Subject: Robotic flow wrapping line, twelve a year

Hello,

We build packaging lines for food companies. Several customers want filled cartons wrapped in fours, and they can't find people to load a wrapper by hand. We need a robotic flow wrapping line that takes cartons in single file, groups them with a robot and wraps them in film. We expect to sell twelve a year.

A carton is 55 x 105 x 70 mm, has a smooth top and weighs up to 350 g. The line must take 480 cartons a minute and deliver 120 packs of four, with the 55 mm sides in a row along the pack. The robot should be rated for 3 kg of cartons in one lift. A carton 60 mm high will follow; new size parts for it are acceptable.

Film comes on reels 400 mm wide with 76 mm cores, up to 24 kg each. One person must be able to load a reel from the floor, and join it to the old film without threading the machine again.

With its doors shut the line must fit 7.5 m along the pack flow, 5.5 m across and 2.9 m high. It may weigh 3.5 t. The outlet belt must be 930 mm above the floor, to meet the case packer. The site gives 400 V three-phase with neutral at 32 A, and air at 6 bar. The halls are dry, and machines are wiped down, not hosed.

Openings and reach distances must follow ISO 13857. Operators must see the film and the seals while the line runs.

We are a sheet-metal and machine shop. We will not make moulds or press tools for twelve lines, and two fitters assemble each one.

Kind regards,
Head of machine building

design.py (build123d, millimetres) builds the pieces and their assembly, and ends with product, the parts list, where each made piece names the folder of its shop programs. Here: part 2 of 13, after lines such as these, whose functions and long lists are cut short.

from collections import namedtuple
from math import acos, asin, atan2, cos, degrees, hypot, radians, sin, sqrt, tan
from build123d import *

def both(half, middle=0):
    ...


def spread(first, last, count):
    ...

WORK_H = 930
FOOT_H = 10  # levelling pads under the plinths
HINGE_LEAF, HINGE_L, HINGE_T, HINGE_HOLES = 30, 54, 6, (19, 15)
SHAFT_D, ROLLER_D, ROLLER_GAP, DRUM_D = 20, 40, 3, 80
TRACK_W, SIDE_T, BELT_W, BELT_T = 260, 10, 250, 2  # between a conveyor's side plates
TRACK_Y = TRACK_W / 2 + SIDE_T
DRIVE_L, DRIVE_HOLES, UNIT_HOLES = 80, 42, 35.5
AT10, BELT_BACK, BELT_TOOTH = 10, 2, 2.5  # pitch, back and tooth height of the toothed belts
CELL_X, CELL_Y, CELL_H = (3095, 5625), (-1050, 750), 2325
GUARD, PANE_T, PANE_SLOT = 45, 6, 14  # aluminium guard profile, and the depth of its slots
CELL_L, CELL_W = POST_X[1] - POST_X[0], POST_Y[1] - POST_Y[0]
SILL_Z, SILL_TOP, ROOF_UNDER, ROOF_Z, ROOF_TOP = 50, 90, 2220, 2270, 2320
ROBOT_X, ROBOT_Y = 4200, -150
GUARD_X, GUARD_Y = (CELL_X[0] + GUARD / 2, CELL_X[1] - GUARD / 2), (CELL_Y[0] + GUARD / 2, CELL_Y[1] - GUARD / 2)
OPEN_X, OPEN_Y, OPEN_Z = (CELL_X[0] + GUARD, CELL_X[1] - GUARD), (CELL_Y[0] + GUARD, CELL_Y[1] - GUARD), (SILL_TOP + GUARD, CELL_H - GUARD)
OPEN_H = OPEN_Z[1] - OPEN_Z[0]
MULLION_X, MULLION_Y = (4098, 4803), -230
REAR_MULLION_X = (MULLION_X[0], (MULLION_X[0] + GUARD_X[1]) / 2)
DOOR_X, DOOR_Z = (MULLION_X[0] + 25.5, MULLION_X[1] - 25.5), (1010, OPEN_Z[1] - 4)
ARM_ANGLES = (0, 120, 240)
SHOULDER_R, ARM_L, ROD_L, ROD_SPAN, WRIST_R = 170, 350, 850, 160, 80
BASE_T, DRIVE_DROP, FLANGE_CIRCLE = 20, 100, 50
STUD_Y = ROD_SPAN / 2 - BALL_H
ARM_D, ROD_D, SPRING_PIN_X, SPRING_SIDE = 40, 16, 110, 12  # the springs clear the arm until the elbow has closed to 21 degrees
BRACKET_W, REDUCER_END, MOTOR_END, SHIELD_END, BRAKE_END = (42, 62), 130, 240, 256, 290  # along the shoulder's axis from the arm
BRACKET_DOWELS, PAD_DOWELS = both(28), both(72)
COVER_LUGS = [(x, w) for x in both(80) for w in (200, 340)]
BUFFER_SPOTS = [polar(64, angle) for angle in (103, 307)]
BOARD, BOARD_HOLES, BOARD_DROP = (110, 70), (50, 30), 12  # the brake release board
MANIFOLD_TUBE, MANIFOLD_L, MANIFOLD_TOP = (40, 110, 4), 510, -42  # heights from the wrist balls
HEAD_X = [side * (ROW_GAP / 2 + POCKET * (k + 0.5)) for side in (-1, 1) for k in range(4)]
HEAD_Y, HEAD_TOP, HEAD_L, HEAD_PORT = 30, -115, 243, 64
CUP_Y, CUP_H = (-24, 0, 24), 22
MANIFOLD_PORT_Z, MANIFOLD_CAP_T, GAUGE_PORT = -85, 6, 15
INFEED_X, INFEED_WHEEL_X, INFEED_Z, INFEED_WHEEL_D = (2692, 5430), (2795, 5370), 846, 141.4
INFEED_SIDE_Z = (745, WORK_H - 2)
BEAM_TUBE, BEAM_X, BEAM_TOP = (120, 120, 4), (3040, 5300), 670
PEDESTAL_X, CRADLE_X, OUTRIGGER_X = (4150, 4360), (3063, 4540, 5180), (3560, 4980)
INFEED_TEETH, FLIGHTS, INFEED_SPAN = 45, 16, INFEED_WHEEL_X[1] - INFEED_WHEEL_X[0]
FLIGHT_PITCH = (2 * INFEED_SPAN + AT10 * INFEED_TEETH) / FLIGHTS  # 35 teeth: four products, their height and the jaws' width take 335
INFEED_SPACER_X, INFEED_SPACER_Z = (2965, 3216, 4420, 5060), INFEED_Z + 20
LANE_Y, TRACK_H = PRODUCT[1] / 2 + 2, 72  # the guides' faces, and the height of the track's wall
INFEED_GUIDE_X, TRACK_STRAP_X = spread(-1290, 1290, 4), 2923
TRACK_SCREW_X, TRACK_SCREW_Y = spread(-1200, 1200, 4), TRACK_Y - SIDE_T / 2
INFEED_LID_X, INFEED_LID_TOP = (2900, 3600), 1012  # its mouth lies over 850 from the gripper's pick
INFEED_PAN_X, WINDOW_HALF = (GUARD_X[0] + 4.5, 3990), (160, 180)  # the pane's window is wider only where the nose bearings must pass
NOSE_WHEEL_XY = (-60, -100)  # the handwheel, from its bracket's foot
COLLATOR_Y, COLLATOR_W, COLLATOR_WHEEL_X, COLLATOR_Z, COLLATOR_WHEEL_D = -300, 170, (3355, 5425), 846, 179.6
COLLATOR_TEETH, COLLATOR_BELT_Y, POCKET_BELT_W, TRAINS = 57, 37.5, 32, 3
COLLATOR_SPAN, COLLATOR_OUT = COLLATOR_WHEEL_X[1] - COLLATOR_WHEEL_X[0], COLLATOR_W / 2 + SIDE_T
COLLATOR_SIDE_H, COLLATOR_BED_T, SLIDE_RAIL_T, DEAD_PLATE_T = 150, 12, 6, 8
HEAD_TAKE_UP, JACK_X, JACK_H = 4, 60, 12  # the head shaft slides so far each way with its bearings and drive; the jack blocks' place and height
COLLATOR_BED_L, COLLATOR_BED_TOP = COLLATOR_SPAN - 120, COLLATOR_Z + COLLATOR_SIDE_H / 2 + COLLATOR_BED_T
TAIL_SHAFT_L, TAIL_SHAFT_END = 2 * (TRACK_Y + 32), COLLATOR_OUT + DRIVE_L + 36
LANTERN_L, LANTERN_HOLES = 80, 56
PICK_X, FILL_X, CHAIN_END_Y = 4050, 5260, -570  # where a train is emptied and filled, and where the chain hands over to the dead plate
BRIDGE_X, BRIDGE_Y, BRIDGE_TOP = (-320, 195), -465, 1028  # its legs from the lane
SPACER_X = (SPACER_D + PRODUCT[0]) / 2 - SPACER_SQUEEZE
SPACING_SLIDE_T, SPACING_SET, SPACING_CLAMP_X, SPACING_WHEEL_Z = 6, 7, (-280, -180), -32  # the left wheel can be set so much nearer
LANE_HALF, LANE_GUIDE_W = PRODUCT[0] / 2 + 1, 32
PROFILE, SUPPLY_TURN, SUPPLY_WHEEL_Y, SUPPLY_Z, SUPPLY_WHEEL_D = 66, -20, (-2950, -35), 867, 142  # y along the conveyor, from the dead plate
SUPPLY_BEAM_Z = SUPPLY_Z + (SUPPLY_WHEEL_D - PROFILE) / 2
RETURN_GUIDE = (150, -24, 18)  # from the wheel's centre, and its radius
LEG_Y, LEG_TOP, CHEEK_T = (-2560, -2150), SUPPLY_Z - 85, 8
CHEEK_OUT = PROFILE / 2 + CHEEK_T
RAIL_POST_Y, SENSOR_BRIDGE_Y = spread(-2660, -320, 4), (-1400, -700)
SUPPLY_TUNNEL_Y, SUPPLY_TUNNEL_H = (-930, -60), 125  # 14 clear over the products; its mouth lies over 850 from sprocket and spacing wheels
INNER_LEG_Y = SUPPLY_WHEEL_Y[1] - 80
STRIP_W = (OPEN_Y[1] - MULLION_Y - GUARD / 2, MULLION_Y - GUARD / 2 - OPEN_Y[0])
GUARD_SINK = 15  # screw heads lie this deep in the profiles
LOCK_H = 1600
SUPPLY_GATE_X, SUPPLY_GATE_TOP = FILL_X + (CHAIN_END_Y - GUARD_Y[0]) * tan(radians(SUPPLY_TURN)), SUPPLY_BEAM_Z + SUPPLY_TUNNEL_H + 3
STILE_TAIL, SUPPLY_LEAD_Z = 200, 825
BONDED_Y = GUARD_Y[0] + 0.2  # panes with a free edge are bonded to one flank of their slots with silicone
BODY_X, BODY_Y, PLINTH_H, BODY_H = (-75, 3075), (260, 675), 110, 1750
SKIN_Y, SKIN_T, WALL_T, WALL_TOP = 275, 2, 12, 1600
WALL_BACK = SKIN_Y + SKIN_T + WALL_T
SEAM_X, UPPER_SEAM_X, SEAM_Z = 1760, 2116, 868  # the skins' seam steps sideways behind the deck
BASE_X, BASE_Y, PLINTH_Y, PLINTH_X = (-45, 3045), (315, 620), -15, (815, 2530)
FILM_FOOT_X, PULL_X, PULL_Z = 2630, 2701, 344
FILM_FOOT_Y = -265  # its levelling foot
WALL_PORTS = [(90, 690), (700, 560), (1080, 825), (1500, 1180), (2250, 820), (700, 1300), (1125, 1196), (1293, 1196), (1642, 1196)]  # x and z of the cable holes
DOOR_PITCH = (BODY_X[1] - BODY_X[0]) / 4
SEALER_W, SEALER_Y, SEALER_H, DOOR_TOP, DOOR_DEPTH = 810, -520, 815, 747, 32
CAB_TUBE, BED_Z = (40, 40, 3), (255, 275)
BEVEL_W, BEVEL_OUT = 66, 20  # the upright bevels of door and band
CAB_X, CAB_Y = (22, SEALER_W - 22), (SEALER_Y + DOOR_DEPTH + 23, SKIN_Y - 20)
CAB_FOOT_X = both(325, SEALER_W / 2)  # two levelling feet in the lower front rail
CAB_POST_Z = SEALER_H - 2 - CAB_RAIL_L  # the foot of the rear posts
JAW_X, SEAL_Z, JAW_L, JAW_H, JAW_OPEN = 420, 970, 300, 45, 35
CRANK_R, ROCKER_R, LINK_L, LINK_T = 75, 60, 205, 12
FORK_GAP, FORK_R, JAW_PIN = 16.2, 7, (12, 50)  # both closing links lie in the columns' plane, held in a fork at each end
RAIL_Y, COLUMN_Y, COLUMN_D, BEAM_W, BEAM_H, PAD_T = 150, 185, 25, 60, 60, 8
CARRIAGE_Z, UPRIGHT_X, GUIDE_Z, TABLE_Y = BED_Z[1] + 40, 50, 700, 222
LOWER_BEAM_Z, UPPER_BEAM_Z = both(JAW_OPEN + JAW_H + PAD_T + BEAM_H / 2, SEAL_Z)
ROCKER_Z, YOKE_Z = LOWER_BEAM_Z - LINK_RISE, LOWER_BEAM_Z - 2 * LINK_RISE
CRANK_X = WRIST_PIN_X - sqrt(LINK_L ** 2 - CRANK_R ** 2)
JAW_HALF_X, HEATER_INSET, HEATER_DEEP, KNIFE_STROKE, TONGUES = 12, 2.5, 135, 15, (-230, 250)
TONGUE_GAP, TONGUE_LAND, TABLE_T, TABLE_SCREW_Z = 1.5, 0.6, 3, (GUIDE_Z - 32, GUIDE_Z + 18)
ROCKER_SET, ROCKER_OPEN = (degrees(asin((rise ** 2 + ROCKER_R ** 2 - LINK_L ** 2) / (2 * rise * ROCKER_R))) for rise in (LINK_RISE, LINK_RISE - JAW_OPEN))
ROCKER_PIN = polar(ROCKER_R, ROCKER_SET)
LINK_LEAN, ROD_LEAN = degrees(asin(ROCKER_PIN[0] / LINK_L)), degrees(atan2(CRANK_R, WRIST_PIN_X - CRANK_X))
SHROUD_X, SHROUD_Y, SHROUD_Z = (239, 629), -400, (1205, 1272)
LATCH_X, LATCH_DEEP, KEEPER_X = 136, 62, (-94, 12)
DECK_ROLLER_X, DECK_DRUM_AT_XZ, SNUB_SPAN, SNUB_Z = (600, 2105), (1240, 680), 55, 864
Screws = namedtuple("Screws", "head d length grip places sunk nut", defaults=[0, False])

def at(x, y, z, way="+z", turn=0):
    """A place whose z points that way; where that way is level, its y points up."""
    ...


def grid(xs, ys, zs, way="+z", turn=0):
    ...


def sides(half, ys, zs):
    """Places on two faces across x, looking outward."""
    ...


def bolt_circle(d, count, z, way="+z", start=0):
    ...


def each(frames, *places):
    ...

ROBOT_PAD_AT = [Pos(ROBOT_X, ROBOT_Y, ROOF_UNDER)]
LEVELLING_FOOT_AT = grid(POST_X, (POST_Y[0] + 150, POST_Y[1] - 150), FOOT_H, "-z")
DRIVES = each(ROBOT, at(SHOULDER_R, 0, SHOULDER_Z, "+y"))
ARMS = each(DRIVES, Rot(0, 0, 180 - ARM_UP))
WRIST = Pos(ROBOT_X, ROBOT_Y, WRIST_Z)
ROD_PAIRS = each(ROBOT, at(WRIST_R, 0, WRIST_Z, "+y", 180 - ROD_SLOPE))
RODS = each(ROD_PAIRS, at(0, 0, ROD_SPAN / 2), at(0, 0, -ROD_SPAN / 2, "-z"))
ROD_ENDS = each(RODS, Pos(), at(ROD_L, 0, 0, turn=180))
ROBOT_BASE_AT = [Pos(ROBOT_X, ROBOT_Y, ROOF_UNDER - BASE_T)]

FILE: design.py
REDUCER_SCREWS = Screws("cap", 5, 30, 20, each(DRIVES, *bolt_circle(106, 6, BRACKET_W[0], "-z", 25)))
ARM_BUFFER_AT = each(DRIVES, *[at(x, y, BRACKET_W[0], "-z") for x, y in BUFFER_SPOTS])
MOTOR_HOUSING_AT = [*DRIVES]
MOTOR_HOUSING_SCREWS = Screws("button", 5, 16, 10, each(DRIVES, *bolt_circle(113, 4, 140, start=45)))
SHOULDER_STATOR_AT = [*DRIVES]
ROTOR_SHAFT_AT = [*DRIVES]
SHOULDER_ROTOR_AT = [*DRIVES]
BEARING_6004_OUTER_AT = each(DRIVES, Pos(0, 0, 134))
BEARING_6004_INNER_AT = each(DRIVES, Pos(0, 0, 134))
BEARING_6002_OUTER_AT = each(DRIVES, Pos(0, 0, 236))
BEARING_6002_INNER_AT = each(DRIVES, Pos(0, 0, 236))
END_SHIELD_AT = [*DRIVES]
WAVE_SPRING_AT = [*DRIVES]
END_SHIELD_SCREWS = Screws("cap", 4, 25, 16, each(DRIVES, *bolt_circle(94, 4, SHIELD_END, start=45)))
BRAKE_BODY_AT = [*DRIVES]
BRAKE_DISC_AT = [*DRIVES]
BRAKE_SCREWS = Screws("cap", 4, 25, 19, each(DRIVES, *bolt_circle(70, 3, BRAKE_END - 15, start=30)), sunk=15)
ENCODER_BODY_AT = [*DRIVES]
ENCODER_DISC_AT = [*DRIVES]
ENCODER_SCREWS = Screws("cap", 3, 8, 4, each(DRIVES, *bolt_circle(50, 2, 294)))
DRIVE_COVER_AT = [*DRIVES]
COVER_INSERT_AT = each(DRIVES, *[at(x, DRIVE_DROP, w, "+y") for x, w in COVER_LUGS])
DRIVE_COVER_SCREWS = Screws("cap", 5, 30, 20, each(DRIVES, *[at(x, DRIVE_DROP + BASE_T, w, "+y") for x, w in COVER_LUGS]))
ARM_HUB_AT = [*ARMS]
ARM_HUB_SCREWS = Screws("cap", 6, 20, 12, each(ARMS, *bolt_circle(FLANGE_CIRCLE, 8, 13, "-z")[1:]))
BASE_DOWELS = each(DRIVES, *grid(BRACKET_DOWELS, DRIVE_DROP - 8, sum(BRACKET_W) / 2, "+y")) + each(ROBOT_PAD_AT, *grid(0, PAD_DOWELS, -8))
DOWEL_SLOTS = each([ROBOT_BASE_AT[0].inverse()], *each(DRIVES, at(BRACKET_DOWELS[1], DRIVE_DROP, sum(BRACKET_W) / 2, "-y")), *each(ROBOT_PAD_AT, at(0, PAD_DOWELS[1], 0, turn=90)))
FLANGE_DOWEL_AT = each(ARMS, Pos(FLANGE_CIRCLE / 2, 0, 17)) + BASE_DOWELS
ARM_TUBE_AT = each(ARMS, at(0, 0, 0, "+x"))
ELBOW_PLUG_AT = each(ARMS, at(ARM_L, 0, 0, "+x"))
ELBOW_BAR_AT = each(ARMS, Pos(ARM_L, 0, 0))
BALL_STUD_AT = each(ARMS, at(ARM_L, 0, STUD_Y), at(ARM_L, 0, -STUD_Y, "-z"))
BOARD_PLACE = at(ROBOT_X, ROBOT_Y, ROOF_UNDER - BASE_T - BOARD_DROP, "-z")
BOARD_SPACER_AT = each([BOARD_PLACE], *grid(both(BOARD_HOLES[0]), both(BOARD_HOLES[1]), -BOARD_DROP))
BRAKE_BOARD_AT = [BOARD_PLACE]
BRAKE_BOARD_SCREWS = Screws("cap", 3, 8, 1.6, each(BOARD_SPACER_AT, Pos(0, 0, BOARD_DROP + 1.6)))
BOARD_COVER_AT = [BOARD_PLACE * Pos(0, 0, -BOARD_DROP)]
BOARD_COVER_SCREWS = Screws("button", 5, 16, 4, each(BOARD_COVER_AT, *grid(0, both(BOARD[1] / 2 + 17), 4)))
AMBER_BUTTON_AT = [BOARD_COVER_AT[0] * Pos(0, 0, 64)]
BUTTON_NUT_AT = [BOARD_COVER_AT[0] * Pos(0, 0, 61)]
WRIST_STUDS = each([Rot(0, 0, angle) for angle in ARM_ANGLES], at(WRIST_R, STUD_Y, 0, "+y"), at(WRIST_R, -STUD_Y, 0, "-y"))
PLATFORM_AT = [WRIST]
BALL_STUD_AT += each([WRIST], *WRIST_STUDS)
TURN_ACTUATOR_CASE_AT = [WRIST]
TURN_ACTUATOR_OUTPUT_AT = [WRIST]
TURN_ACTUATOR_SCREWS = Screws("button", 5, 16, 6, each([WRIST], *bolt_circle(92, 3, 16, start=60)))
ROD_SOCKET_AT = [*ROD_ENDS]
FOREARM_ROD_AT = each(RODS, at(0, 0, 0, "+x"))
BALL_CUP_AT = [*ROD_ENDS]
SPRING_PIN_AT = each(ROD_ENDS, at(SPRING_PIN_X, 0, 0, "+y"))
ROD_SPRING_AT = each(ROD_PAIRS, *grid((SPRING_PIN_X, ROD_L - SPRING_PIN_X), both(SPRING_SIDE), 0))

# Gripper
HEADS_AT = each([WRIST], *grid(HEAD_X, HEAD_Y, HEAD_TOP - HEAD_L))
TOOL_FLANGE_AT = [WRIST]
TOOL_FLANGE_SCREWS = Screws("cap", 5, 30, 18, each([WRIST], *grid(both(14), both(27), MANIFOLD_TOP, "-z")))
MANIFOLD_AT = [WRIST * at(-MANIFOLD_L / 2, 0, MANIFOLD_TOP - 55, "+x")]
MANIFOLD_CAP_AT = each([WRIST], at(MANIFOLD_L / 2, 0, MANIFOLD_TOP - 55, "+x"), at(-MANIFOLD_L / 2, 0, MANIFOLD_TOP - 55, "-x"))
HOSE_SPIGOT_AT = [WRIST * at(-72, 20, MANIFOLD_TOP - 25, "+y")]
MANIFOLD_SCREWS = Screws("cap", 6, 20, 10, each([WRIST], *grid(both(49), 0, -32)), nut=True)
SUCTION_HEAD_AT = [*HEADS_AT]
SUCTION_HEAD_SCREWS = Screws("cap", 5, 30, 20, each(HEADS_AT, *grid(0, 10, (HEAD_L - 8, HEAD_L - 23), "+y")), nut=True)
SUCTION_CUP_AT = each(HEADS_AT, *grid(0, CUP_Y, 0, "-z"))
BORE_PLUG_AT = each(HEADS_AT, at(0, -36, 11, "-y")) + [MANIFOLD_CAP_AT[0] * Pos(0, GAUGE_PORT, MANIFOLD_CAP_T)]
HOSE_NIPPLE_AT = each(HEADS_AT, at(0, -10, HEAD_PORT, "-y")) + each([WRIST], *grid(HEAD_X, -20, MANIFOLD_PORT_Z, "-y"))
VACUUM_SWITCH_AT = [MANIFOLD_CAP_AT[1] * Pos(0, GAUGE_PORT, MANIFOLD_CAP_T)]
VACUUM_SWITCH_SCREWS = Screws("cap", 4, 25, 19, each(VACUUM_SWITCH_AT, *grid(0, both(26), 19)), sunk=15)
BLANKING_SCREWS = Screws("button", 4, 10, 0, each(MANIFOLD_CAP_AT[:1], *grid(0, both(26, GAUGE_PORT), MANIFOLD_CAP_T)))

# Infeed: a lugged belt on a beam and pedestal
PEDESTAL_FOOT_AT = [Pos(sum(PEDESTAL_X) / 2, 0, SILL_TOP)]
PEDESTAL_SCREWS = Screws("cap", 8, 45, 10, each(PEDESTAL_FOOT_AT, *grid(both(192), both(45), 10)), nut=True)
PEDESTAL_POST_AT = grid(PEDESTAL_X, 0, SILL_TOP + 10)
INFEED_BEAM_AT = [at(BEAM_X[0], 0, BEAM_TOP - 60, "+x")]
COLLATOR_OUTRIGGER_AT = grid(OUTRIGGER_X, -60, BEAM_TOP - 40, "-y")
INFEED_CRADLE_AT = grid(CRADLE_X, 0, BEAM_TOP)
CRADLE_SCREWS = Screws("button", 8, 20, 5, each(INFEED_CRADLE_AT, *grid(0, both(38), 5)), nut=True)
INFEED_SIDE_AT = grid(INFEED_WHEEL_X[0], both(TRACK_Y - SIDE_T / 2), INFEED_Z)
HANDWHEEL_BRACKET_AT = [Pos(INFEED_X[0] + 5, -TRACK_Y, INFEED_Z + 40)]
HANDWHEEL_BRACKET_SCREWS = Screws("button", 5, 16, 5, each(HANDWHEEL_BRACKET_AT, *grid(30, -5, both(10), "-y")))
HANDWHEEL_AT = each(HANDWHEEL_BRACKET_AT, at(*NOSE_WHEEL_XY, 0, "-y"))
INFEED_SIDE_SCREWS = Screws("button", 8, 20, 5, each(INFEED_CRADLE_AT, *grid(both(28), -TRACK_Y - 5, 97, "-y"), *grid(both(28), TRACK_Y + 5, 97, "+y")))
INFEED_SPACERS = grid(INFEED_SPACER_X, -TRACK_W / 2, INFEED_SPACER_Z, "+y")
TRACK_SPACER_AT = [*INFEED_SPACERS]
INFEED_SPACER_SCREWS = Screws("button", 8, 20, 10, each(INFEED_SPACERS, at(0, 0, -SIDE_T, "-z"), at(0, 0, TRACK_W + SIDE_T)))
BELT_RAIL_AT = [at(0, 0, INFEED_SPACER_Z, "-y")]
BELT_RAIL_SCREWS = Screws("set", 6, 8, 0, grid(INFEED_SPACER_X[::3], 0, INFEED_SPACER_Z - 20.5, "-z"))
INFEED_WHEELS = [at(x, 0, INFEED_Z, "+y", turn) for x, turn in zip(INFEED_WHEEL_X, (0, -90))]
INFEED_WHEEL_AT = [INFEED_WHEELS[0] * Rot(0, 180, 0), INFEED_WHEELS[1]]
DRIVE_SHAFT_AT = [INFEED_WHEELS[1] * Pos(0, 0, -TRACK_W / 2)]
INFEED_WHEEL_SCREWS = Screws("set", 6, 8, 0, each(INFEED_WHEEL_AT, at(0, 18, 30, "+y")))
LUG_BELT_AT = [Pos(INFEED_WHEEL_X[0], 0, INFEED_Z)]
FLIGHT_AT = [at(x, 0, INFEED_Z) * Rot(0, turn, 0) * Pos(40 + k * FLIGHT_PITCH, 0, INFEED_WHEEL_D / 2 + BELT_BACK) for x, turn in zip(INFEED_WHEEL_X, (0, 180)) for k in range(FLIGHTS // 2)]
FLIGHT_SCREWS = Screws("button", 4, 10, 6, each(FLIGHT_AT, *grid(-1, both(10), 6)))
INFEED_TRACK_AT = [at(sum(INFEED_X) / 2, 0, INFEED_SIDE_Z[1], turn=turn) for turn in (0, 180)]
INFEED_TRACK_SCREWS = Screws("button", 5, 16, 2, each(INFEED_TRACK_AT, *grid(TRACK_SCREW_X, TRACK_SCREW_Y, 2)))
TRACK_STRAPS = [at(TRACK_STRAP_X, side * TRACK_Y, INFEED_SIDE_Z[1] - 35, way) for side, way in ((-1, "-y"), (1, "+y"))]
TRACK_STRAP_SCREWS = Screws("button", 5, 16, 6, each(TRACK_STRAPS, Pos(0, -20, 6)))
INFEED_GUIDE_AT = each(INFEED_TRACK_AT, Pos(0, 0, 2))
INFEED_GUIDE_SCREWS = Screws("button", 5, 16, 2, each(INFEED_GUIDE_AT, *grid(INFEED_GUIDE_X, LANE_Y + 37, 2)), nut=True)
INFEED_LID_AT = [Pos(INFEED_LID_X[0], 0, INFEED_LID_TOP)]
INFEED_LID_SCREWS = Screws("button", 5, 16, 4, each(INFEED_LID_AT, *grid((40, 660), -TRACK_Y - 14, -38, "-y"), *grid((40, 660), TRACK_Y + 14, -38, "+y")), nut=True)
INFEED_PAN_AT = [Pos(INFEED_PAN_X[0], 0, BEAM_TOP)]
INFEED_PAN_SCREWS = Screws("button", 4, 10, 4, [INFEED_PAN_AT[0] * at(x, side * (TRACK_Y + 4), z, way) for side, way in ((-1, "-y"), (1, "+y")) for x, z in ((32, 230), (300, 88), (820, 88))])
INFEED_BEARINGS = [at(INFEED_WHEEL_X[0], TRACK_Y, INFEED_Z, "+y"), *grid(INFEED_WHEEL_X, -TRACK_Y, INFEED_Z, "-y")]
FLANGE_BEARING_HOUSING_AT = [*INFEED_BEARINGS]
FLANGE_BEARING_INSERT_AT = [*INFEED_BEARINGS]
INFEED_BEARING_SCREWS = Screws("button", 8, 20, 8, each(INFEED_BEARINGS, *grid(both(UNIT_HOLES), 0, 8)))
INFEED_DRIVE = at(INFEED_WHEEL_X[1], TRACK_Y, INFEED_Z, "+y", -90)
DRIVE_CASE_AT = [INFEED_DRIVE]
DRIVE_OUTPUT_AT = [INFEED_DRIVE]
INFEED_DRIVE_SCREWS = Screws("cap", 6, 20, 10, each([INFEED_DRIVE], *grid(both(DRIVE_HOLES), both(DRIVE_HOLES), 10)))
INFEED_DRIVE_SET_SCREWS = Screws("set", 6, 8, 0, [INFEED_DRIVE * at(-18, 0, DRIVE_L + 7, "-x")])
ENCODER_BOX_AT = [at(BEAM_X[0] - 15, -60, BEAM_TOP - 58, "-y")]
ENCODER_BOX_SCREWS = Screws("cap", 6, 20, 6, each(ENCODER_BOX_AT, *grid(72, both(30), 6)), nut=True)
TERMINAL_BOX_AT = [at(PEDESTAL_X[1] + 60, 0, 320, "+x")]
TERMINAL_BOX_SCREWS = Screws("cap", 6, 20, 4, each(TERMINAL_BOX_AT, *grid(0, both(183), 4)), nut=True)

# Collator: two pocket belts, each with its own drive; a train of one is filled while the robot empties a train of the other
COLLATOR_SHAFTS = grid(COLLATOR_WHEEL_X, COLLATOR_Y, COLLATOR_Z, "-y")
COLLATOR_CRADLE_AT = grid(OUTRIGGER_X, COLLATOR_Y, BEAM_TOP - 10)
COLLATOR_CRADLE_SCREWS = Screws("button", 8, 20, 5, each(COLLATOR_CRADLE_AT, *grid(0, both(60), 5)), nut=True)
COLLATOR_SIDE_AT = grid(COLLATOR_WHEEL_X[0], both(COLLATOR_OUT - SIDE_T / 2, COLLATOR_Y), COLLATOR_Z)
COLLATOR_SIDE_SCREWS = Screws("button", 6, 16, 5, each(COLLATOR_CRADLE_AT, *grid(both(16), -COLLATOR_OUT - 5, 122, "-y"), *grid(both(16), COLLATOR_OUT + 5, 122, "+y")))
NEAR_LANE, FAR_LANE = at(0, 0, COLLATOR_BELT_Y), at(0, 0, -COLLATOR_BELT_Y, "-z")
COLLATOR_WHEEL_AT = [COLLATOR_SHAFTS[0] * NEAR_LANE, COLLATOR_SHAFTS[1] * FAR_LANE]
COLLATOR_IDLER_AT = [COLLATOR_SHAFTS[1] * NEAR_LANE, COLLATOR_SHAFTS[0] * FAR_LANE]
IDLER_BEARINGS = each(COLLATOR_IDLER_AT, *grid(0, 0, (-18, 22)))
DRIVE_SHAFT_AT += [COLLATOR_SHAFTS[0] * Pos(0, 0, -COLLATOR_W / 2)]
COLLATOR_TAIL_SHAFT_AT = [COLLATOR_SHAFTS[1], INFEED_WHEELS[0] * Pos(0, 0, TAIL_SHAFT_L / 2 - TAIL_SHAFT_END)]
COLLATOR_WHEEL_SCREWS = Screws("set", 6, 8, 0, each(COLLATOR_WHEEL_AT, at(0, 18, 26, "+y")))
COLLATOR_BELT_AT = [COLLATOR_WHEEL_AT[0], COLLATOR_WHEEL_AT[1] * Rot(0, 0, 180)]
COLLATOR_BEARINGS = [COLLATOR_SHAFTS[0] * at(0, 0, COLLATOR_OUT), *each(COLLATOR_SHAFTS, at(0, 0, -COLLATOR_OUT, "-z"))]
FLANGE_BEARING_HOUSING_AT += COLLATOR_BEARINGS
FLANGE_BEARING_INSERT_AT += COLLATOR_BEARINGS
COLLATOR_BEARING_SCREWS = Screws("button", 8, 20, 8, each(COLLATOR_BEARINGS, *grid(both(UNIT_HOLES), 0, 8)))
JACK_BLOCK_AT = each(COLLATOR_BEARINGS[:2], Pos(JACK_X, 0, 0))
JACK_BLOCK_SCREWS = Screws("cap", 6, 20, JACK_H, each(JACK_BLOCK_AT, *grid(0, both(15), JACK_H)))
JACK_SCREWS = Screws("button", 6, 25, 6, each(JACK_BLOCK_AT, at(13, 0, JACK_H / 2, "+x")))
SET_COLLAR_AT = each(COLLATOR_IDLER_AT, *grid(0, 0, (-25, 41)))
SET_COLLAR_SCREWS = Screws("set", 6, 8, 0, each(SET_COLLAR_AT, at(0, 18, 0, "+y")))
LANTERN_PILLAR_AT = each(COLLATOR_SHAFTS[:1], *grid(both(LANTERN_HOLES), both(LANTERN_HOLES), COLLATOR_OUT))
LANTERN_PLATE_AT = [COLLATOR_SHAFTS[0] * Pos(0, 0, COLLATOR_OUT + LANTERN_L)]
LANTERN_SCREWS = Screws("cap", 6, 20, 10, each(LANTERN_PILLAR_AT, Pos(0, 0, LANTERN_L + 10)) + each(LANTERN_PILLAR_AT, at(0, 0, -SIDE_T, "-z")))
COLLATOR_DRIVE = LANTERN_PLATE_AT[0] * Pos(0, 0, 10)
DRIVE_CASE_AT += [COLLATOR_DRIVE]
DRIVE_OUTPUT_AT += [COLLATOR_DRIVE]
COLLATOR_DRIVE_SCREWS = Screws("cap", 6, 20, 10, each([COLLATOR_DRIVE], *grid(both(DRIVE_HOLES), both(DRIVE_HOLES), 10)))
COLLATOR_DRIVE_SET_SCREWS = Screws("set", 6, 8, 0, [COLLATOR_DRIVE * at(-18, 0, DRIVE_L + 7, "-x")])
TAIL_DRIVE = COLLATOR_SHAFTS[1] * Pos(0, 0, COLLATOR_OUT)
DRIVE_CASE_AT += [TAIL_DRIVE * Rot(0, 0, -90)]
DRIVE_OUTPUT_AT += [TAIL_DRIVE]
TAIL_DRIVE_SCREWS = Screws("cap", 6, 20, 10, each([TAIL_DRIVE], *grid(both(DRIVE_HOLES), both(DRIVE_HOLES), 10)))
TAIL_DRIVE_SET_SCREWS = Screws("set", 6, 8, 0, [TAIL_DRIVE * at(-18, 0, DRIVE_L + 7, "-x")])
COLLATOR_BED = Pos(sum(COLLATOR_WHEEL_X) / 2, COLLATOR_Y, COLLATOR_BED_TOP)
COLLATOR_BED_AT = [COLLATOR_BED]
COLLATOR_BED_SCREWS = Screws("cap", 5, 30, 12, each([COLLATOR_BED], *grid(spread(-860, 140, 3), SIDE_T / 2 - COLLATOR_OUT, 0)))
SLIDE_RAIL_AT = [COLLATOR_BED]
SLIDE_RAIL_SCREWS = Screws("button", 5, 16, 12, each([COLLATOR_BED], *grid(spread(-900, 900, 3), 0, -COLLATOR_BED_T, "-z")))
STOP_RAIL_AT = [COLLATOR_BED]
STOP_RAIL_SCREWS = Screws("cap", 5, 30, 15, each([COLLATOR_BED], *grid(spread(-900, 900, 4), COLLATOR_OUT - SIDE_T / 2, 3)))
LANE = Pos(FILL_X, BRIDGE_Y, COLLATOR_BED_TOP + DEAD_PLATE_T)
DEAD_PLATE_AT = [LANE]
DEAD_PLATE_SCREWS = Screws("cap", 5, 30, 20, each([LANE], *grid((-365, -160, 85), COLLATOR_Y - COLLATOR_OUT + SIDE_T / 2 - BRIDGE_Y, 0)))
LANE_GUIDE_AT = each([LANE], *grid(both(LANE_HALF + LANE_GUIDE_W / 2), 0, 5))
LANE_GUIDE_SCREWS = Screws("button", 5, 16, 10, each(LANE_GUIDE_AT, *grid(-5, (-66, 85), 5)))
SPACING_BRIDGE_AT = [Pos(FILL_X, BRIDGE_Y, BRIDGE_TOP)]
SPACING_BRIDGE_SCREWS = Screws("button", 6, 16, 6, each([LANE], *grid((BRIDGE_X[0] - 30, BRIDGE_X[1] + 30), both(35), 6)))
SPACING_SLIDE_AT = [*SPACING_BRIDGE_AT]

SPACING_SLIDE_SCREWS = Screws("button", 6, 16, SPACING_SLIDE_T, each(SPACING_SLIDE_AT, *grid(SPACING_CLAMP_X, 0, SPACING_SLIDE_T)))
HANDWHEEL_AT += [SPACING_BRIDGE_AT[0] * at(BRIDGE_X[0] - SPACING_SET - SPACING_SLIDE_T, 0, SPACING_WHEEL_Z, "-x")]
SPACERS = each(SPACING_BRIDGE_AT, *grid(both(SPACER_X), 0, 0, turn=-90))
SPACING_MOTOR_AT = [SPACERS[0] * Pos(0, 0, SPACING_SLIDE_T), SPACERS[1]]
SPACING_MOTOR_SHAFT_AT = [*SPACING_MOTOR_AT]
SPACING_MOTOR_SCREWS = Screws("button", 5, 16, 8, each(SPACING_MOTOR_AT, *grid(both(27.5), both(27.5), 8)))
SPACING_WHEEL_AT = [*SPACERS]
SPACING_WHEEL_SCREWS = Screws("set", 6, 8, 0, each(SPACERS, at(-15, 0, -34, "-x")))

# Supply conveyor: a slat chain that runs aslant into the cell, to the collator's filling place
SUPPLY = at(FILL_X, CHAIN_END_Y, 0, turn=SUPPLY_TURN)
SUPPLY_ENDS = each([SUPPLY], at(0, SUPPLY_WHEEL_Y[0], SUPPLY_Z, "+x"), at(0, SUPPLY_WHEEL_Y[1], SUPPLY_Z, "-x"))
LEG_FOOT_AT = each([SUPPLY], *grid(0, LEG_Y, 0))
SUPPLY_LEG_AT = each(LEG_FOOT_AT, Pos(0, 0, 20))
LEG_FOOT_SCREWS = Screws("button", 6, 16, 6, each(LEG_FOOT_AT, *grid(PROFILE / 2 + 6, both(19), 115, "+x")), nut=True)
LEG_PLATE_AT = each(LEG_FOOT_AT, *sides(PROFILE / 2, 0, SUPPLY_BEAM_Z - 19))
SUPPLY_BEAM_AT = [SUPPLY * at(0, SUPPLY_WHEEL_Y[0] + 80, SUPPLY_BEAM_Z, "+y")]
LEG_PLATE_SCREWS = Screws("button", 6, 16, 6, each(LEG_PLATE_AT, *grid(both(19), (0, -135), 6)), nut=True)
IDLER_CHEEK_AT = each(SUPPLY_ENDS[:1], *grid(0, 0, both(CHEEK_OUT - CHEEK_T / 2)))
DRIVE_CHEEK_AT = each(SUPPLY_ENDS[1:], *grid(0, 0, both(CHEEK_OUT - CHEEK_T / 2)))
RETURN_GUIDE_AT = each(SUPPLY_ENDS, Pos(*RETURN_GUIDE[:2], 0))
CHEEK_SCREWS = Screws("button", 6, 25, 8, [place * at(x, y, side * CHEEK_OUT, way) for place in SUPPLY_ENDS for x, y in ((105, 57), (195, 19)) for side, way in ((-1, "-z"), (1, "+z"))], nut=True)
RETURN_GUIDE_SCREWS = Screws("button", 6, 16, 8, each([*RETURN_GUIDE_AT, SUPPLY_ENDS[0]], at(0, 0, CHEEK_OUT), at(0, 0, -CHEEK_OUT, "-z")))
CHAIN_IDLER_AXLE_AT = [SUPPLY_ENDS[0] * Pos(0, 0, -PROFILE / 2)]
CHAIN_IDLER_AT = [SUPPLY_ENDS[0]]
BEARING_6001_OUTER_AT = each(CHAIN_IDLER_AXLE_AT, Pos(0, 0, ROLLER_GAP), Pos(0, 0, PROFILE - ROLLER_GAP - 8))
BEARING_6001_INNER_AT = each(CHAIN_IDLER_AXLE_AT, Pos(0, 0, ROLLER_GAP), Pos(0, 0, PROFILE - ROLLER_GAP - 8))
CHAIN_WHEEL_AT = [SUPPLY_ENDS[1] * Rot(0, 0, -90)]
CHAIN_WHEEL_SHAFT_AT = [*CHAIN_WHEEL_AT]
CHAIN_WHEEL_SCREWS = Screws("set", 6, 8, 0, each(CHAIN_WHEEL_AT, at(0, 18, 23, "+y")))
SLAT_CHAIN_AT = [SUPPLY_ENDS[0]]
SUPPLY_BEARINGS = [SUPPLY_ENDS[1] * Pos(0, 0, CHEEK_OUT)]
FLANGE_BEARING_HOUSING_AT += SUPPLY_BEARINGS
FLANGE_BEARING_INSERT_AT += SUPPLY_BEARINGS
SUPPLY_BEARING_SCREWS = Screws("button", 8, 20, 8, each(SUPPLY_BEARINGS, *grid(both(UNIT_HOLES), 0, 8)))
SUPPLY_DRIVE = SUPPLY * at(CHEEK_OUT, SUPPLY_WHEEL_Y[1], SUPPLY_Z, "+x", -90)
DRIVE_CASE_AT += [SUPPLY_DRIVE]
DRIVE_OUTPUT_AT += [SUPPLY_DRIVE]
SUPPLY_DRIVE_SCREWS = Screws("cap", 6, 20, 10, each([SUPPLY_DRIVE], *grid(both(DRIVE_HOLES), both(DRIVE_HOLES), 10)))
SUPPLY_DRIVE_SET_SCREWS = Screws("set", 6, 8, 0, [SUPPLY_DRIVE * at(-18, 0, DRIVE_L + 7, "-x")])
SUPPLY_GUIDE_AT = each([SUPPLY], *grid(both(PROFILE / 2 + 3), RAIL_POST_Y[0], SUPPLY_BEAM_Z + 19))
SUPPLY_GUIDE_SCREWS = Screws("button", 6, 16, 6, each([SUPPLY], *sides(PROFILE / 2 + 6, RAIL_POST_Y, SUPPLY_BEAM_Z + 19)), nut=True)
SUPPLY_TUNNEL_AT = [SUPPLY * Pos(0, 0, SUPPLY_BEAM_Z)]
SUPPLY_TUNNEL_SCREWS = Screws("button", 4, 10, 4, each(SUPPLY_TUNNEL_AT, *sides(PROFILE / 2 + 10, (SUPPLY_TUNNEL_Y[0] + 40, SUPPLY_TUNNEL_Y[1] - 100), 65)))
ROD_HOLDER_AT = each([SUPPLY], *grid(-PROFILE / 2 - 20, [end for y in SENSOR_BRIDGE_Y for end in both(90, y)], SUPPLY_BEAM_Z + 52))
ROD_HOLDER_SCREWS = Screws("cap", 5, 30, 24, each(ROD_HOLDER_AT, *grid(-10, both(20), 13, "-x")), sunk=4)
SENSOR_BRIDGE_AT = each([SUPPLY], *grid(-PROFILE / 2 - 20, SENSOR_BRIDGE_Y, SUPPLY_BEAM_Z + 52))
SENSOR_BRIDGE_SCREWS = Screws("set", 6, 8, 0, each(ROD_HOLDER_AT, at(-14, 0, 13, "-x")))
PRODUCT_SENSOR_AT = each(SENSOR_BRIDGE_AT, Pos(0, 0, 145))

# The supply conveyor's third leg, under its drive in the cell
INNER_LEG = SUPPLY * Pos(0, INNER_LEG_Y, 0)
LEG_FOOT_AT += [INNER_LEG]
SUPPLY_LEG_AT += [INNER_LEG * Pos(0, 0, 20)]
INNER_LEG_SCREWS = Screws("button", 6, 16, 6, each([INNER_LEG], *grid(PROFILE / 2 + 6, both(19), 115, "+x")), nut=True)
LEG_HEAD_SCREWS = Screws("button", 6, 25, 8, each([INNER_LEG], *sides(CHEEK_OUT, both(19), SUPPLY_BEAM_Z - 154)), nut=True)

# Cell guards
SIDE_GUARD_RAIL_AT = grid(GUARD_X, OPEN_Y[0], SILL_TOP + GUARD / 2, "+y")
SIDE_GUARD_RAIL_AT += grid(GUARD_X, OPEN_Y[0], CELL_H - GUARD / 2, "+y", 180)
MULLION_AT = grid(GUARD_X, MULLION_Y, OPEN_Z[0], turn=90)
SIDE_PANE_AT = grid(GUARD_X, OPEN_Y[0], OPEN_Z[0], "+x")
INFEED_PANE_AT = [at(GUARD_X[0], MULLION_Y + GUARD / 2, OPEN_Z[0], "+x")]
END_PANE_AT = [at(GUARD_X[1], MULLION_Y + GUARD / 2, OPEN_Z[0], "+x")]
LONG_GUARD_RAIL_AT = grid(OPEN_X[0], GUARD_Y, SILL_TOP + GUARD / 2, "+x")
LONG_MULLIONS = [Pos(x, y, 0) for pair in zip(MULLION_X, REAR_MULLION_X) for x, y in zip(pair, GUARD_Y)]
MULLION_AT += each(LONG_MULLIONS, Pos(0, 0, OPEN_Z[0]))
LEFT_FRONT_PANE_AT = [at(OPEN_X[0], GUARD_Y[0], OPEN_Z[0], "-y")]
RIGHT_FRONT_PANE_AT = [at(MULLION_X[1] + GUARD / 2, GUARD_Y[0], SUPPLY_GATE_TOP + PANE_SLOT, "-y")]
SUPPLY_PANE_AT = [at(MULLION_X[1] + GUARD / 2, GUARD_Y[0], OPEN_Z[0], "-y")]
LOW_FRONT_PANE_AT = [at(MULLION_X[0] + GUARD / 2, BONDED_Y, OPEN_Z[0], "-y")]
LEFT_REAR_PANEL_AT = [at(OPEN_X[0], GUARD_Y[1], OPEN_Z[0], "-y")]
RIGHT_REAR_PANEL_AT = [at(x + GUARD / 2, GUARD_Y[1], OPEN_Z[0], "-y") for x in REAR_MULLION_X]
LONG_GUARD_RAIL_AT += grid(OPEN_X[0], GUARD_Y, CELL_H - GUARD / 2, "+x", 180)
GUARD_CORNER_AT = [at(GUARD_X[0], GUARD_Y[0], SILL_TOP), at(GUARD_X[1], GUARD_Y[1], SILL_TOP, turn=180), at(GUARD_X[0], GUARD_Y[1], CELL_H, "-z"), at(GUARD_X[1], GUARD_Y[0], CELL_H, "-z", 180)]
LONG_GASKET_AT = [at(MULLION_X[0] - GUARD / 2 - STRIP_W[0], GUARD_Y[0], OPEN_Z[0], "-y"), at(GUARD_X[0] - PANE_T - 10, MULLION_Y + GUARD / 2, OPEN_Z[0], "+x")]
SHORT_GASKET_AT = [at(OPEN_X[1] - STRIP_W[1], GUARD_Y[0], OPEN_Z[0], "-y"), at(GUARD_X[0] - PANE_T - 10, OPEN_Y[0], OPEN_Z[0], "+x")]
GUARD_MULLIONS = grid(GUARD_X, MULLION_Y, 0) + LONG_MULLIONS
GUARD_SIDES = [at(x, sum(CELL_Y) / 2, 0, way) for x, way in zip(CELL_X, ("-x", "+x"))]
GUARD_FACES = [at(sum(CELL_X) / 2, y, 0, way) for y, way in zip(CELL_Y, ("-y", "+y"))]
MULLION_SCREWS = Screws("cap", 8, 45, 30, each(GUARD_MULLIONS, at(0, 0, CELL_H - GUARD_SINK), at(0, 0, SILL_TOP + GUARD_SINK, "-z")), sunk=15)
GUARD_CORNER_SCREWS = Screws("cap", 8, 45, 30, each(GUARD_SIDES, *grid(both((GUARD_Y[1] - GUARD_Y[0]) / 2), (SILL_TOP + GUARD / 2, CELL_H - GUARD / 2), -GUARD_SINK)), sunk=15)
SIDE_GUARD_SCREWS = Screws("cap", 8, 45, 30, each(GUARD_SIDES, *grid(both(CELL_W / 2), SILL_TOP + GUARD / 2, -GUARD_SINK)) + each(GUARD_FACES, *grid(both(CELL_L / 2), SILL_TOP + GUARD / 2, -GUARD_SINK)), sunk=15, nut=True)
GUARD_HEAD_SCREWS = Screws("cap", 8, 45, 30, each(SIDE_GUARD_SCREWS.places, Pos(0, OPEN_H + GUARD, 0)), sunk=15, nut=True)
DOOR_HINGE_STILE_AT = [Pos(DOOR_X[0] + GUARD / 2, GUARD_Y[0], DOOR_Z[0] - STILE_TAIL)]
DOOR_HEAD_AT = [at(DOOR_X[0] + GUARD, GUARD_Y[0], DOOR_Z[1] - GUARD / 2, "+x")]
DOOR_PANE_AT = [at(DOOR_X[0] + GUARD, BONDED_Y, DOOR_Z[0] + PANE_SLOT + 1, "-y")]
DOOR_LOCK_STILE_AT = [Pos(DOOR_X[1] - GUARD / 2, GUARD_Y[0], DOOR_Z[0])]
DOOR_SCREWS = Screws("cap", 8, 45, 30, [at(DOOR_X[0] + GUARD_SINK, GUARD_Y[0], DOOR_Z[1] - GUARD / 2, "-x"), at(DOOR_X[1] - GUARD_SINK, GUARD_Y[0], DOOR_Z[1] - GUARD / 2, "+x")], sunk=15)
GUARD_MAGNET_AT = [at(DOOR_X[1] - GUARD / 2, OPEN_Y[0], LOCK_H, "+y", 90)]
CELL_SWITCH = at(DOOR_X[1] + 20, OPEN_Y[0], LOCK_H, "+y", 90)
GUARD_SWITCH_AT = [CELL_SWITCH]
CELL_SWITCH_SCREWS = Screws("cap", 5, 30, 15, each([CELL_SWITCH], *grid(both(20), 0, 15)), sunk=5)
CELL_HINGES = grid(DOOR_X[0] - 1.5, CELL_Y[0] - HINGE_T, (1207, 2035), "-z")
HINGE_LEAF_AT = [*CELL_HINGES]
HINGE_FLAP_AT = [*CELL_HINGES]
CELL_HINGE_SCREWS = Screws("button", 5, 16, 6, each(CELL_HINGES, *grid(both(HINGE_HOLES[0]), 0, both(HINGE_HOLES[1]), "+y")))

# Wrapper body
WALL = at(0, SKIN_Y, 0, "-y")
BASE_RAIL_AT = [at(BASE_X[1] - 50, BASE_Y[0], 60, "-x"), at(BASE_X[0] + 50, BASE_Y[1], 60, "+x")]
BASE_END_AT = [at(BASE_X[0] + 50, BASE_Y[0], 60, "+y"), at(BASE_X[1] - 50, BASE_Y[1], 60, "-y")]
PLINTH_ARMS = grid(spread(PLINTH_X[0] + 70, PLINTH_X[1] - 120, 3), PLINTH_Y - 42, PLINTH_H - 32, "+y")
COLLATOR_OUTRIGGER_AT += PLINTH_ARMS
FILM_UNIT_FOOT_AT = [at(FILM_FOOT_X, BASE_Y[0] - 50, 60, "-y", 90)]
FOOT_CAP_AT = [FILM_UNIT_FOOT_AT[0] * Pos(0, 0, 590) * Rot(0, 30, 0)]
FRONT_POST_AT = [at(BODY_X[0] + 25, BODY_Y[0] + 25, PLINTH_H), at(BODY_X[1] - 25, BODY_Y[0] + 25, PLINTH_H, turn=180)]
REAR_POST_AT = [at(BODY_X[0] + 25, BODY_Y[1] - 25, PLINTH_H), at(BODY_X[1] - 25, BODY_Y[1] - 25, PLINTH_H, turn=180)]
LEFT_MAIN_PLATE_AT = [WALL]
RIGHT_MAIN_PLATE_AT = [WALL]
BODY_RAIL_AT = [at(BODY_X[0] + 50, BODY_Y[0] + 25, WALL_TOP + 25, "+x")]
FRONT_TOP_RAIL_AT = [at(BODY_X[0] + 25, BODY_Y[0] + 25, BODY_H - 25, "+x", 90)]
BODY_RAIL_AT += [at(BODY_X[0] + 50, BODY_Y[1] - 25, BODY_H - 25, "+x")]
BODY_RAIL_AT += [at(BODY_X[0] + 50, BODY_Y[1] - 25, PLINTH_H + 25, "+x")]
END_RAIL_AT = grid((BODY_X[0] + 25, BODY_X[1] - 25), BODY_Y[0] + 50, (PLINTH_H + 25, BODY_H - 25), "+y")
END_PANEL_AT = grid((BODY_X[0] + 14, BODY_X[1] - 14), BODY_Y[0] + 50, PLINTH_H + 50)
LEVELLING_FOOT_AT += grid(spread(BASE_X[0] + 170, BASE_X[1] - 170, 3), BASE_Y, FOOT_H, "-z")
LEVELLING_FOOT_AT += grid(FILM_FOOT_X, FILM_FOOT_Y, FOOT_H, "-z") + grid(CAB_FOOT_X, CAB_Y[0], FOOT_H, "-z")
SILL_BOSS_AT = each(LEVELLING_FOOT_AT, Rot(180, 0, 0))
LEFT_SKIN_AT = [WALL]
RIGHT_SKIN_AT = [WALL]
GROMMET_AT = [at(x, WALL_BACK, z, "+y") for x, z in WALL_PORTS]
SKIN_SCREWS = Screws("button", 8, 20, 2, each([WALL], *grid((900, *both(30, SEAM_X), 2990), (311, 621), 0), *grid((100, 2060, 2990), (1093, 1325, 1540), 0), *grid(2200, (1093, 1540), 0), Pos(2570, 1565, 0), Pos(SEAM_X + 15, 1515, 0)))
PLINTH_COVER_AT = [Pos(PLINTH_X[0], PLINTH_Y - 50, PLINTH_H)]
PLINTH_COVER_SCREWS = Screws("button", 6, 16, 2, each(PLINTH_ARMS, *grid(0, 32, (60, 260), "+y")), nut=True)
LIGHT_STRIP_AT = [Pos(BODY_X[0] + 50.5, BODY_Y[0] + 2, WALL_TOP + 50)]
ROOF_SHEET_AT = grid(both(DOOR_PITCH - 4, sum(BODY_X) / 2), sum(BODY_Y) / 2, BODY_H)
ROOF_SHEET_SCREWS = Screws("button", 6, 16, 1.5, each(ROOF_SHEET_AT, *grid(both(680), both(182.5), 1.5)), nut=True)
REAR_PANEL_AT = grid([BODY_X[0] + DOOR_PITCH * (k + 0.5) for k in range(4)], BODY_Y[1], (BODY_H + PLINTH_H) / 2, "+y")
REAR_PANEL_SCREWS = Screws("button", 6, 16, 1.5, each(REAR_PANEL_AT, *grid(both(290), both((BODY_H - PLINTH_H) / 2 - 25), 1.5)), nut=True)
WALL_BAR_AT = [WALL * Pos(1360, 465, 0)]
WALL_BAR_SCREWS = Screws("cap", 10, 35, 22, each(WALL_BAR_AT, *grid(both(230), 0, 20)))

# Sealer cabinet
CABINET_FRONT_POST_AT = [at(CAB_X[0], CAB_Y[0], FOOT_H), at(CAB_X[1], CAB_Y[0], FOOT_H, turn=180)]
CABINET_SIDE_RAIL_AT = grid(CAB_X, CAB_Y[0] + 20, (BED_Z[0] - 20, SEALER_H - 22), "+y")
CABINET_SIDE_RAIL_AT += grid(CAB_X, CAB_Y[1], CAB_POST_Z)
CABINET_FRONT_RAIL_AT = grid(CAB_X[0] + 20, CAB_Y[0], (40, SEALER_H - 22), "+x")
STRUT_SILL_AT = [Pos(2, 0, 0)]
SEALER_FRAME_SCREWS = Screws("cap", 10, 35, 14, grid(CAB_X, WALL_BACK, (180, 740), "+y"))

# Cross sealer, box motion: a crank moves the carriage with the film, a rocker closes the jaws
SEALER_BED_AT = [Pos(SEALER_W / 2, 0, BED_Z[0])]
SEALER_BED_SCREWS = Screws("cap", 10, 35, 20, grid(CAB_X, both(200), BED_Z[1]))
GUIDE_RAIL_AT = grid(JAW_X + 65, both(RAIL_Y), BED_Z[1])
GUIDE_RAIL_SCREWS = Screws("cap", 6, 20, 13, each(GUIDE_RAIL_AT, *grid(spread(-240, 240, 9), 0, 13)), sunk=9)  # size 25 rail: a hole every 60
GUIDE_BLOCK_AT = grid((JAW_X - 55, JAW_X + 140), both(RAIL_Y), BED_Z[1])
SEALER_DRIVES = [at(CRANK_X, 0, BED_Z[0], "-z"), at(JAW_X + UPRIGHT_X + 20, 0, ROCKER_Z, "+x", 180)]
SEALER_DRIVE_CASE_AT = [*SEALER_DRIVES]
SEALER_DRIVE_SHAFT_AT = [SEALER_DRIVES[0], SEALER_DRIVES[1] * Rot(0, 0, ROCKER_SET)]
SEALER_DRIVE_SCREWS = Screws("cap", 10, 35, 10, each(SEALER_DRIVES, *grid(both(58), both(58), 10)))
TRAVEL_CRANK_AT = [SEALER_DRIVES[0] * Pos(0, 0, -44)]
ROCKER_AT = [at(JAW_X - JAW_PIN[1] / 2, 0, ROCKER_Z, "+x", 180 + ROCKER_SET)]
CARRIAGE_BASE_AT = [Pos(JAW_X, 0, CARRIAGE_Z)]
GUIDE_BLOCK_SCREWS = Screws("cap", 6, 20, 14, each(GUIDE_BLOCK_AT, *grid(both(17.5), both(17.5), 54)), sunk=6)  # size 25 block: four M6, 8 deep, on 35 x 35
CARRIAGE_UPRIGHT_AT = [Pos(JAW_X + UPRIGHT_X, 0, CARRIAGE_Z + 20)]
CARRIAGE_GUSSET_AT = grid(JAW_X + UPRIGHT_X + 20, both(95), CARRIAGE_Z + 20)
CARRIAGE_SCREWS = Screws("cap", 8, 45, 20, grid(JAW_X + UPRIGHT_X + 10, (-60, 0, 60), CARRIAGE_Z, "-z") + grid(JAW_X + UPRIGHT_X + 93, both(95), CARRIAGE_Z, "-z"))
BUSH_BLOCK_AT = grid(JAW_X, both(COLUMN_Y), GUIDE_Z)
BUSH_BLOCK_SCREWS = Screws("cap", 8, 45, 20, each(BUSH_BLOCK_AT, *grid(UPRIGHT_X + 20, both(16), 0, "+x")) + grid(JAW_X + UPRIGHT_X, both(95), CARRIAGE_Z + 200, "-x"))
BALL_BUSH_AT = [*BUSH_BLOCK_AT]
YOKE_AT = [Pos(JAW_X, 0, YOKE_Z)]
JAW_COLUMN_AT = grid(JAW_X, both(COLUMN_Y), YOKE_Z + 20)
YOKE_SCREWS = Screws("cap", 10, 35, 20, grid(JAW_X, both(COLUMN_Y), YOKE_Z, "-z"), sunk=20)
LOWER_BEAM_AT = [Pos(JAW_X, 0, LOWER_BEAM_Z)]
BALL_BUSH_AT += grid(JAW_X, both(COLUMN_Y), LOWER_BEAM_Z)
JAW_TABLE_AT = [Pos(JAW_X, 0, WORK_H + TONGUE_GAP)]
JAW_TABLE_SCREWS = Screws("button", 6, 16, TABLE_T, [at(JAW_X + UPRIGHT_X + 10, side * (TABLE_Y + TABLE_T), z, way) for z in TABLE_SCREW_Z for side, way in ((-1, "-y"), (1, "+y"))])
UPPER_BEAM_AT = [Pos(JAW_X, 0, UPPER_BEAM_Z)]
JAW_SPRING_AT = grid(JAW_X, both(COLUMN_Y), UPPER_BEAM_Z + BEAM_H / 2)
SPRING_BOLT_AT = grid(JAW_X, both(COLUMN_Y), UPPER_BEAM_Z - BEAM_H / 2)
JAWS = [at(JAW_X, 0, SEAL_Z - JAW_OPEN, "-z"), at(JAW_X, 0, SEAL_Z + JAW_OPEN)]
INSULATING_PAD_AT = each(JAWS, Pos(0, 0, JAW_H))
KNIFE_CYLINDER_AT = [Pos(JAW_X, 0, UPPER_BEAM_Z + BEAM_H / 2)]
KNIFE_CYLINDER_SCREWS = Screws("cap", 6, 80, 60, each(KNIFE_CYLINDER_AT, at(20, 20, 60), at(-20, -20, 60)))
KNIFE_PISTON_AT = [*KNIFE_CYLINDER_AT]
KNIFE_AT = [JAWS[1] * at(-1, 0, 3, "+x")]
KNIFE_SCREWS = Screws("set", 6, 8, 0, [KNIFE_CYLINDER_AT[0] * at(-9, 0, -42, "-x")])
JAW_HALF_AT = each(JAWS, at(-JAW_HALF_X, 0, 0, turn=180), at(JAW_HALF_X, 0, 0))
JAW_SCREWS = Screws("cap", 6, 80, 68, each(JAW_HALF_AT, *grid(0, both(110), JAW_H + PAD_T + BEAM_H)))
CARTRIDGE_HEATER_AT = each(JAW_HALF_AT, at(-HEATER_INSET, JAW_L / 2, 13, "+y"), at(-HEATER_INSET, -JAW_L / 2, 13, "-y"))
HEATER_SET_SCREWS = Screws("set", 6, 8, 0, each(JAW_HALF_AT, *grid(10.5, both(JAW_L / 2 - 16), 13, "+x")))
LINKS = [at(CRANK_X, CRANK_R, CARRIAGE_Z - 8, turn=-ROD_LEAN)] + [at(JAW_X, side * ROCKER_PIN[0], ROCKER_Z + side * ROCKER_PIN[1], "+x", side * 90 + LINK_LEAN) for side in (1, -1)]
LINK_AT = [*LINKS]
LINK_BUSH_AT = each(LINKS, Pos(), Pos(LINK_L, 0, 0))
LINK_PIN_AT = each(LINKS[:1], at(0, 0, -8), at(LINK_L, 0, 8, "-z"))
JAW_PIN_AT = each(LINKS[1:], Pos(), Pos(LINK_L, 0, 0))

# Sealer cabinet's skins and the jaw shroud
CABINET_SIDE_AT = grid((1, SEALER_W - 1), CAB_Y[0] - 20, 0)
CABINET_FRONT_SCREWS = Screws("button", 6, 16, 2, grid(0, CAB_Y[0], (90, 350, 690), "-x") + grid(SEALER_W, CAB_Y[0], (90, 350, 690), "+x"), nut=True)
CABINET_REAR_SCREWS = Screws("button", 6, 16, 2, grid(0, CAB_Y[1] - 6, (350, 640), "-x") + grid(SEALER_W, CAB_Y[1] - 6, (350, 640), "+x"))
CABINET_BAND_AT = [Pos(0, SEALER_Y, SEALER_H)]
CABINET_BAND_SCREWS = Screws("button", 6, 16, 2, grid((120, SEALER_W - 120), CAB_Y[0], SEALER_H), nut=True)
JAW_SHROUD_AT = [Pos(SHROUD_X[0], SHROUD_Y, SEALER_H)]
JAW_SHROUD_SCREWS = Screws("button", 5, 16, 2, each(JAW_SHROUD_AT, *grid((50, 340), 24, 2)), nut=True)
CABINET_DOOR_AT = [at(SEALER_W / 2, SEALER_Y, DOOR_TOP / 2 + 2, "-y")]
DOOR_LATCH_AT = [CABINET_DOOR_AT[0] * Pos(LATCH_X - SEALER_W / 2, -10, BEVEL_OUT)]
DOOR_SWITCH = at(CAB_X[0] + 5, CAB_Y[0] - 20, 620, "-y", 90)
GUARD_SWITCH_AT += [DOOR_SWITCH]
DOOR_SWITCH_SCREWS = Screws("cap", 5, 30, 15, each([DOOR_SWITCH], *grid(both(20), 0, 15)), sunk=5, nut=True)
GUARD_MAGNET_AT += [DOOR_SWITCH * Pos(0, 5, 20.5)]
CABINET_HINGES = grid(SEALER_W + HINGE_T, SEALER_Y + DOOR_DEPTH + 1.5, (170, 580), turn=-90)
HINGE_LEAF_AT += CABINET_HINGES
HINGE_FLAP_AT += CABINET_HINGES
CABINET_LEAF_SCREWS = Screws("button", 5, 16, 8, each(CABINET_HINGES, *grid(-HINGE_HOLES[0], 0, both(HINGE_HOLES[1]), "+y")), nut=True)
CABINET_FLAP_SCREWS = Screws("button", 5, 16, 6, each(CABINET_HINGES, *grid(HINGE_HOLES[0], 0, both(HINGE_HOLES[1]), "+y")), nut=True)

# Deck: the belt that carries the film tube under the fin heads
DECK_STAND_OFFS = grid((880, 1600, 2020), TRACK_Y, 836, "+y") + grid(1400, TRACK_Y, 560, "+y")
STAND_OFF_AT = [*DECK_STAND_OFFS]
DECK_WALL_SCREWS = Screws("cap", 10, 35, 14, each(DECK_STAND_OFFS, Pos(0, 0, WALL_BACK - TRACK_Y)))
DECK_SIDE_AT = grid(0, both(TRACK_Y - SIDE_T / 2), 0)
DECK_SIDE_SCREWS = Screws("button", 8, 20, 10, each(DECK_STAND_OFFS, at(0, 0, -SIDE_T, "-z")))
BELT_BED_AT = [Pos(sum(DECK_ROLLER_X) / 2, 0, WORK_H - BELT_T - 0.3)]
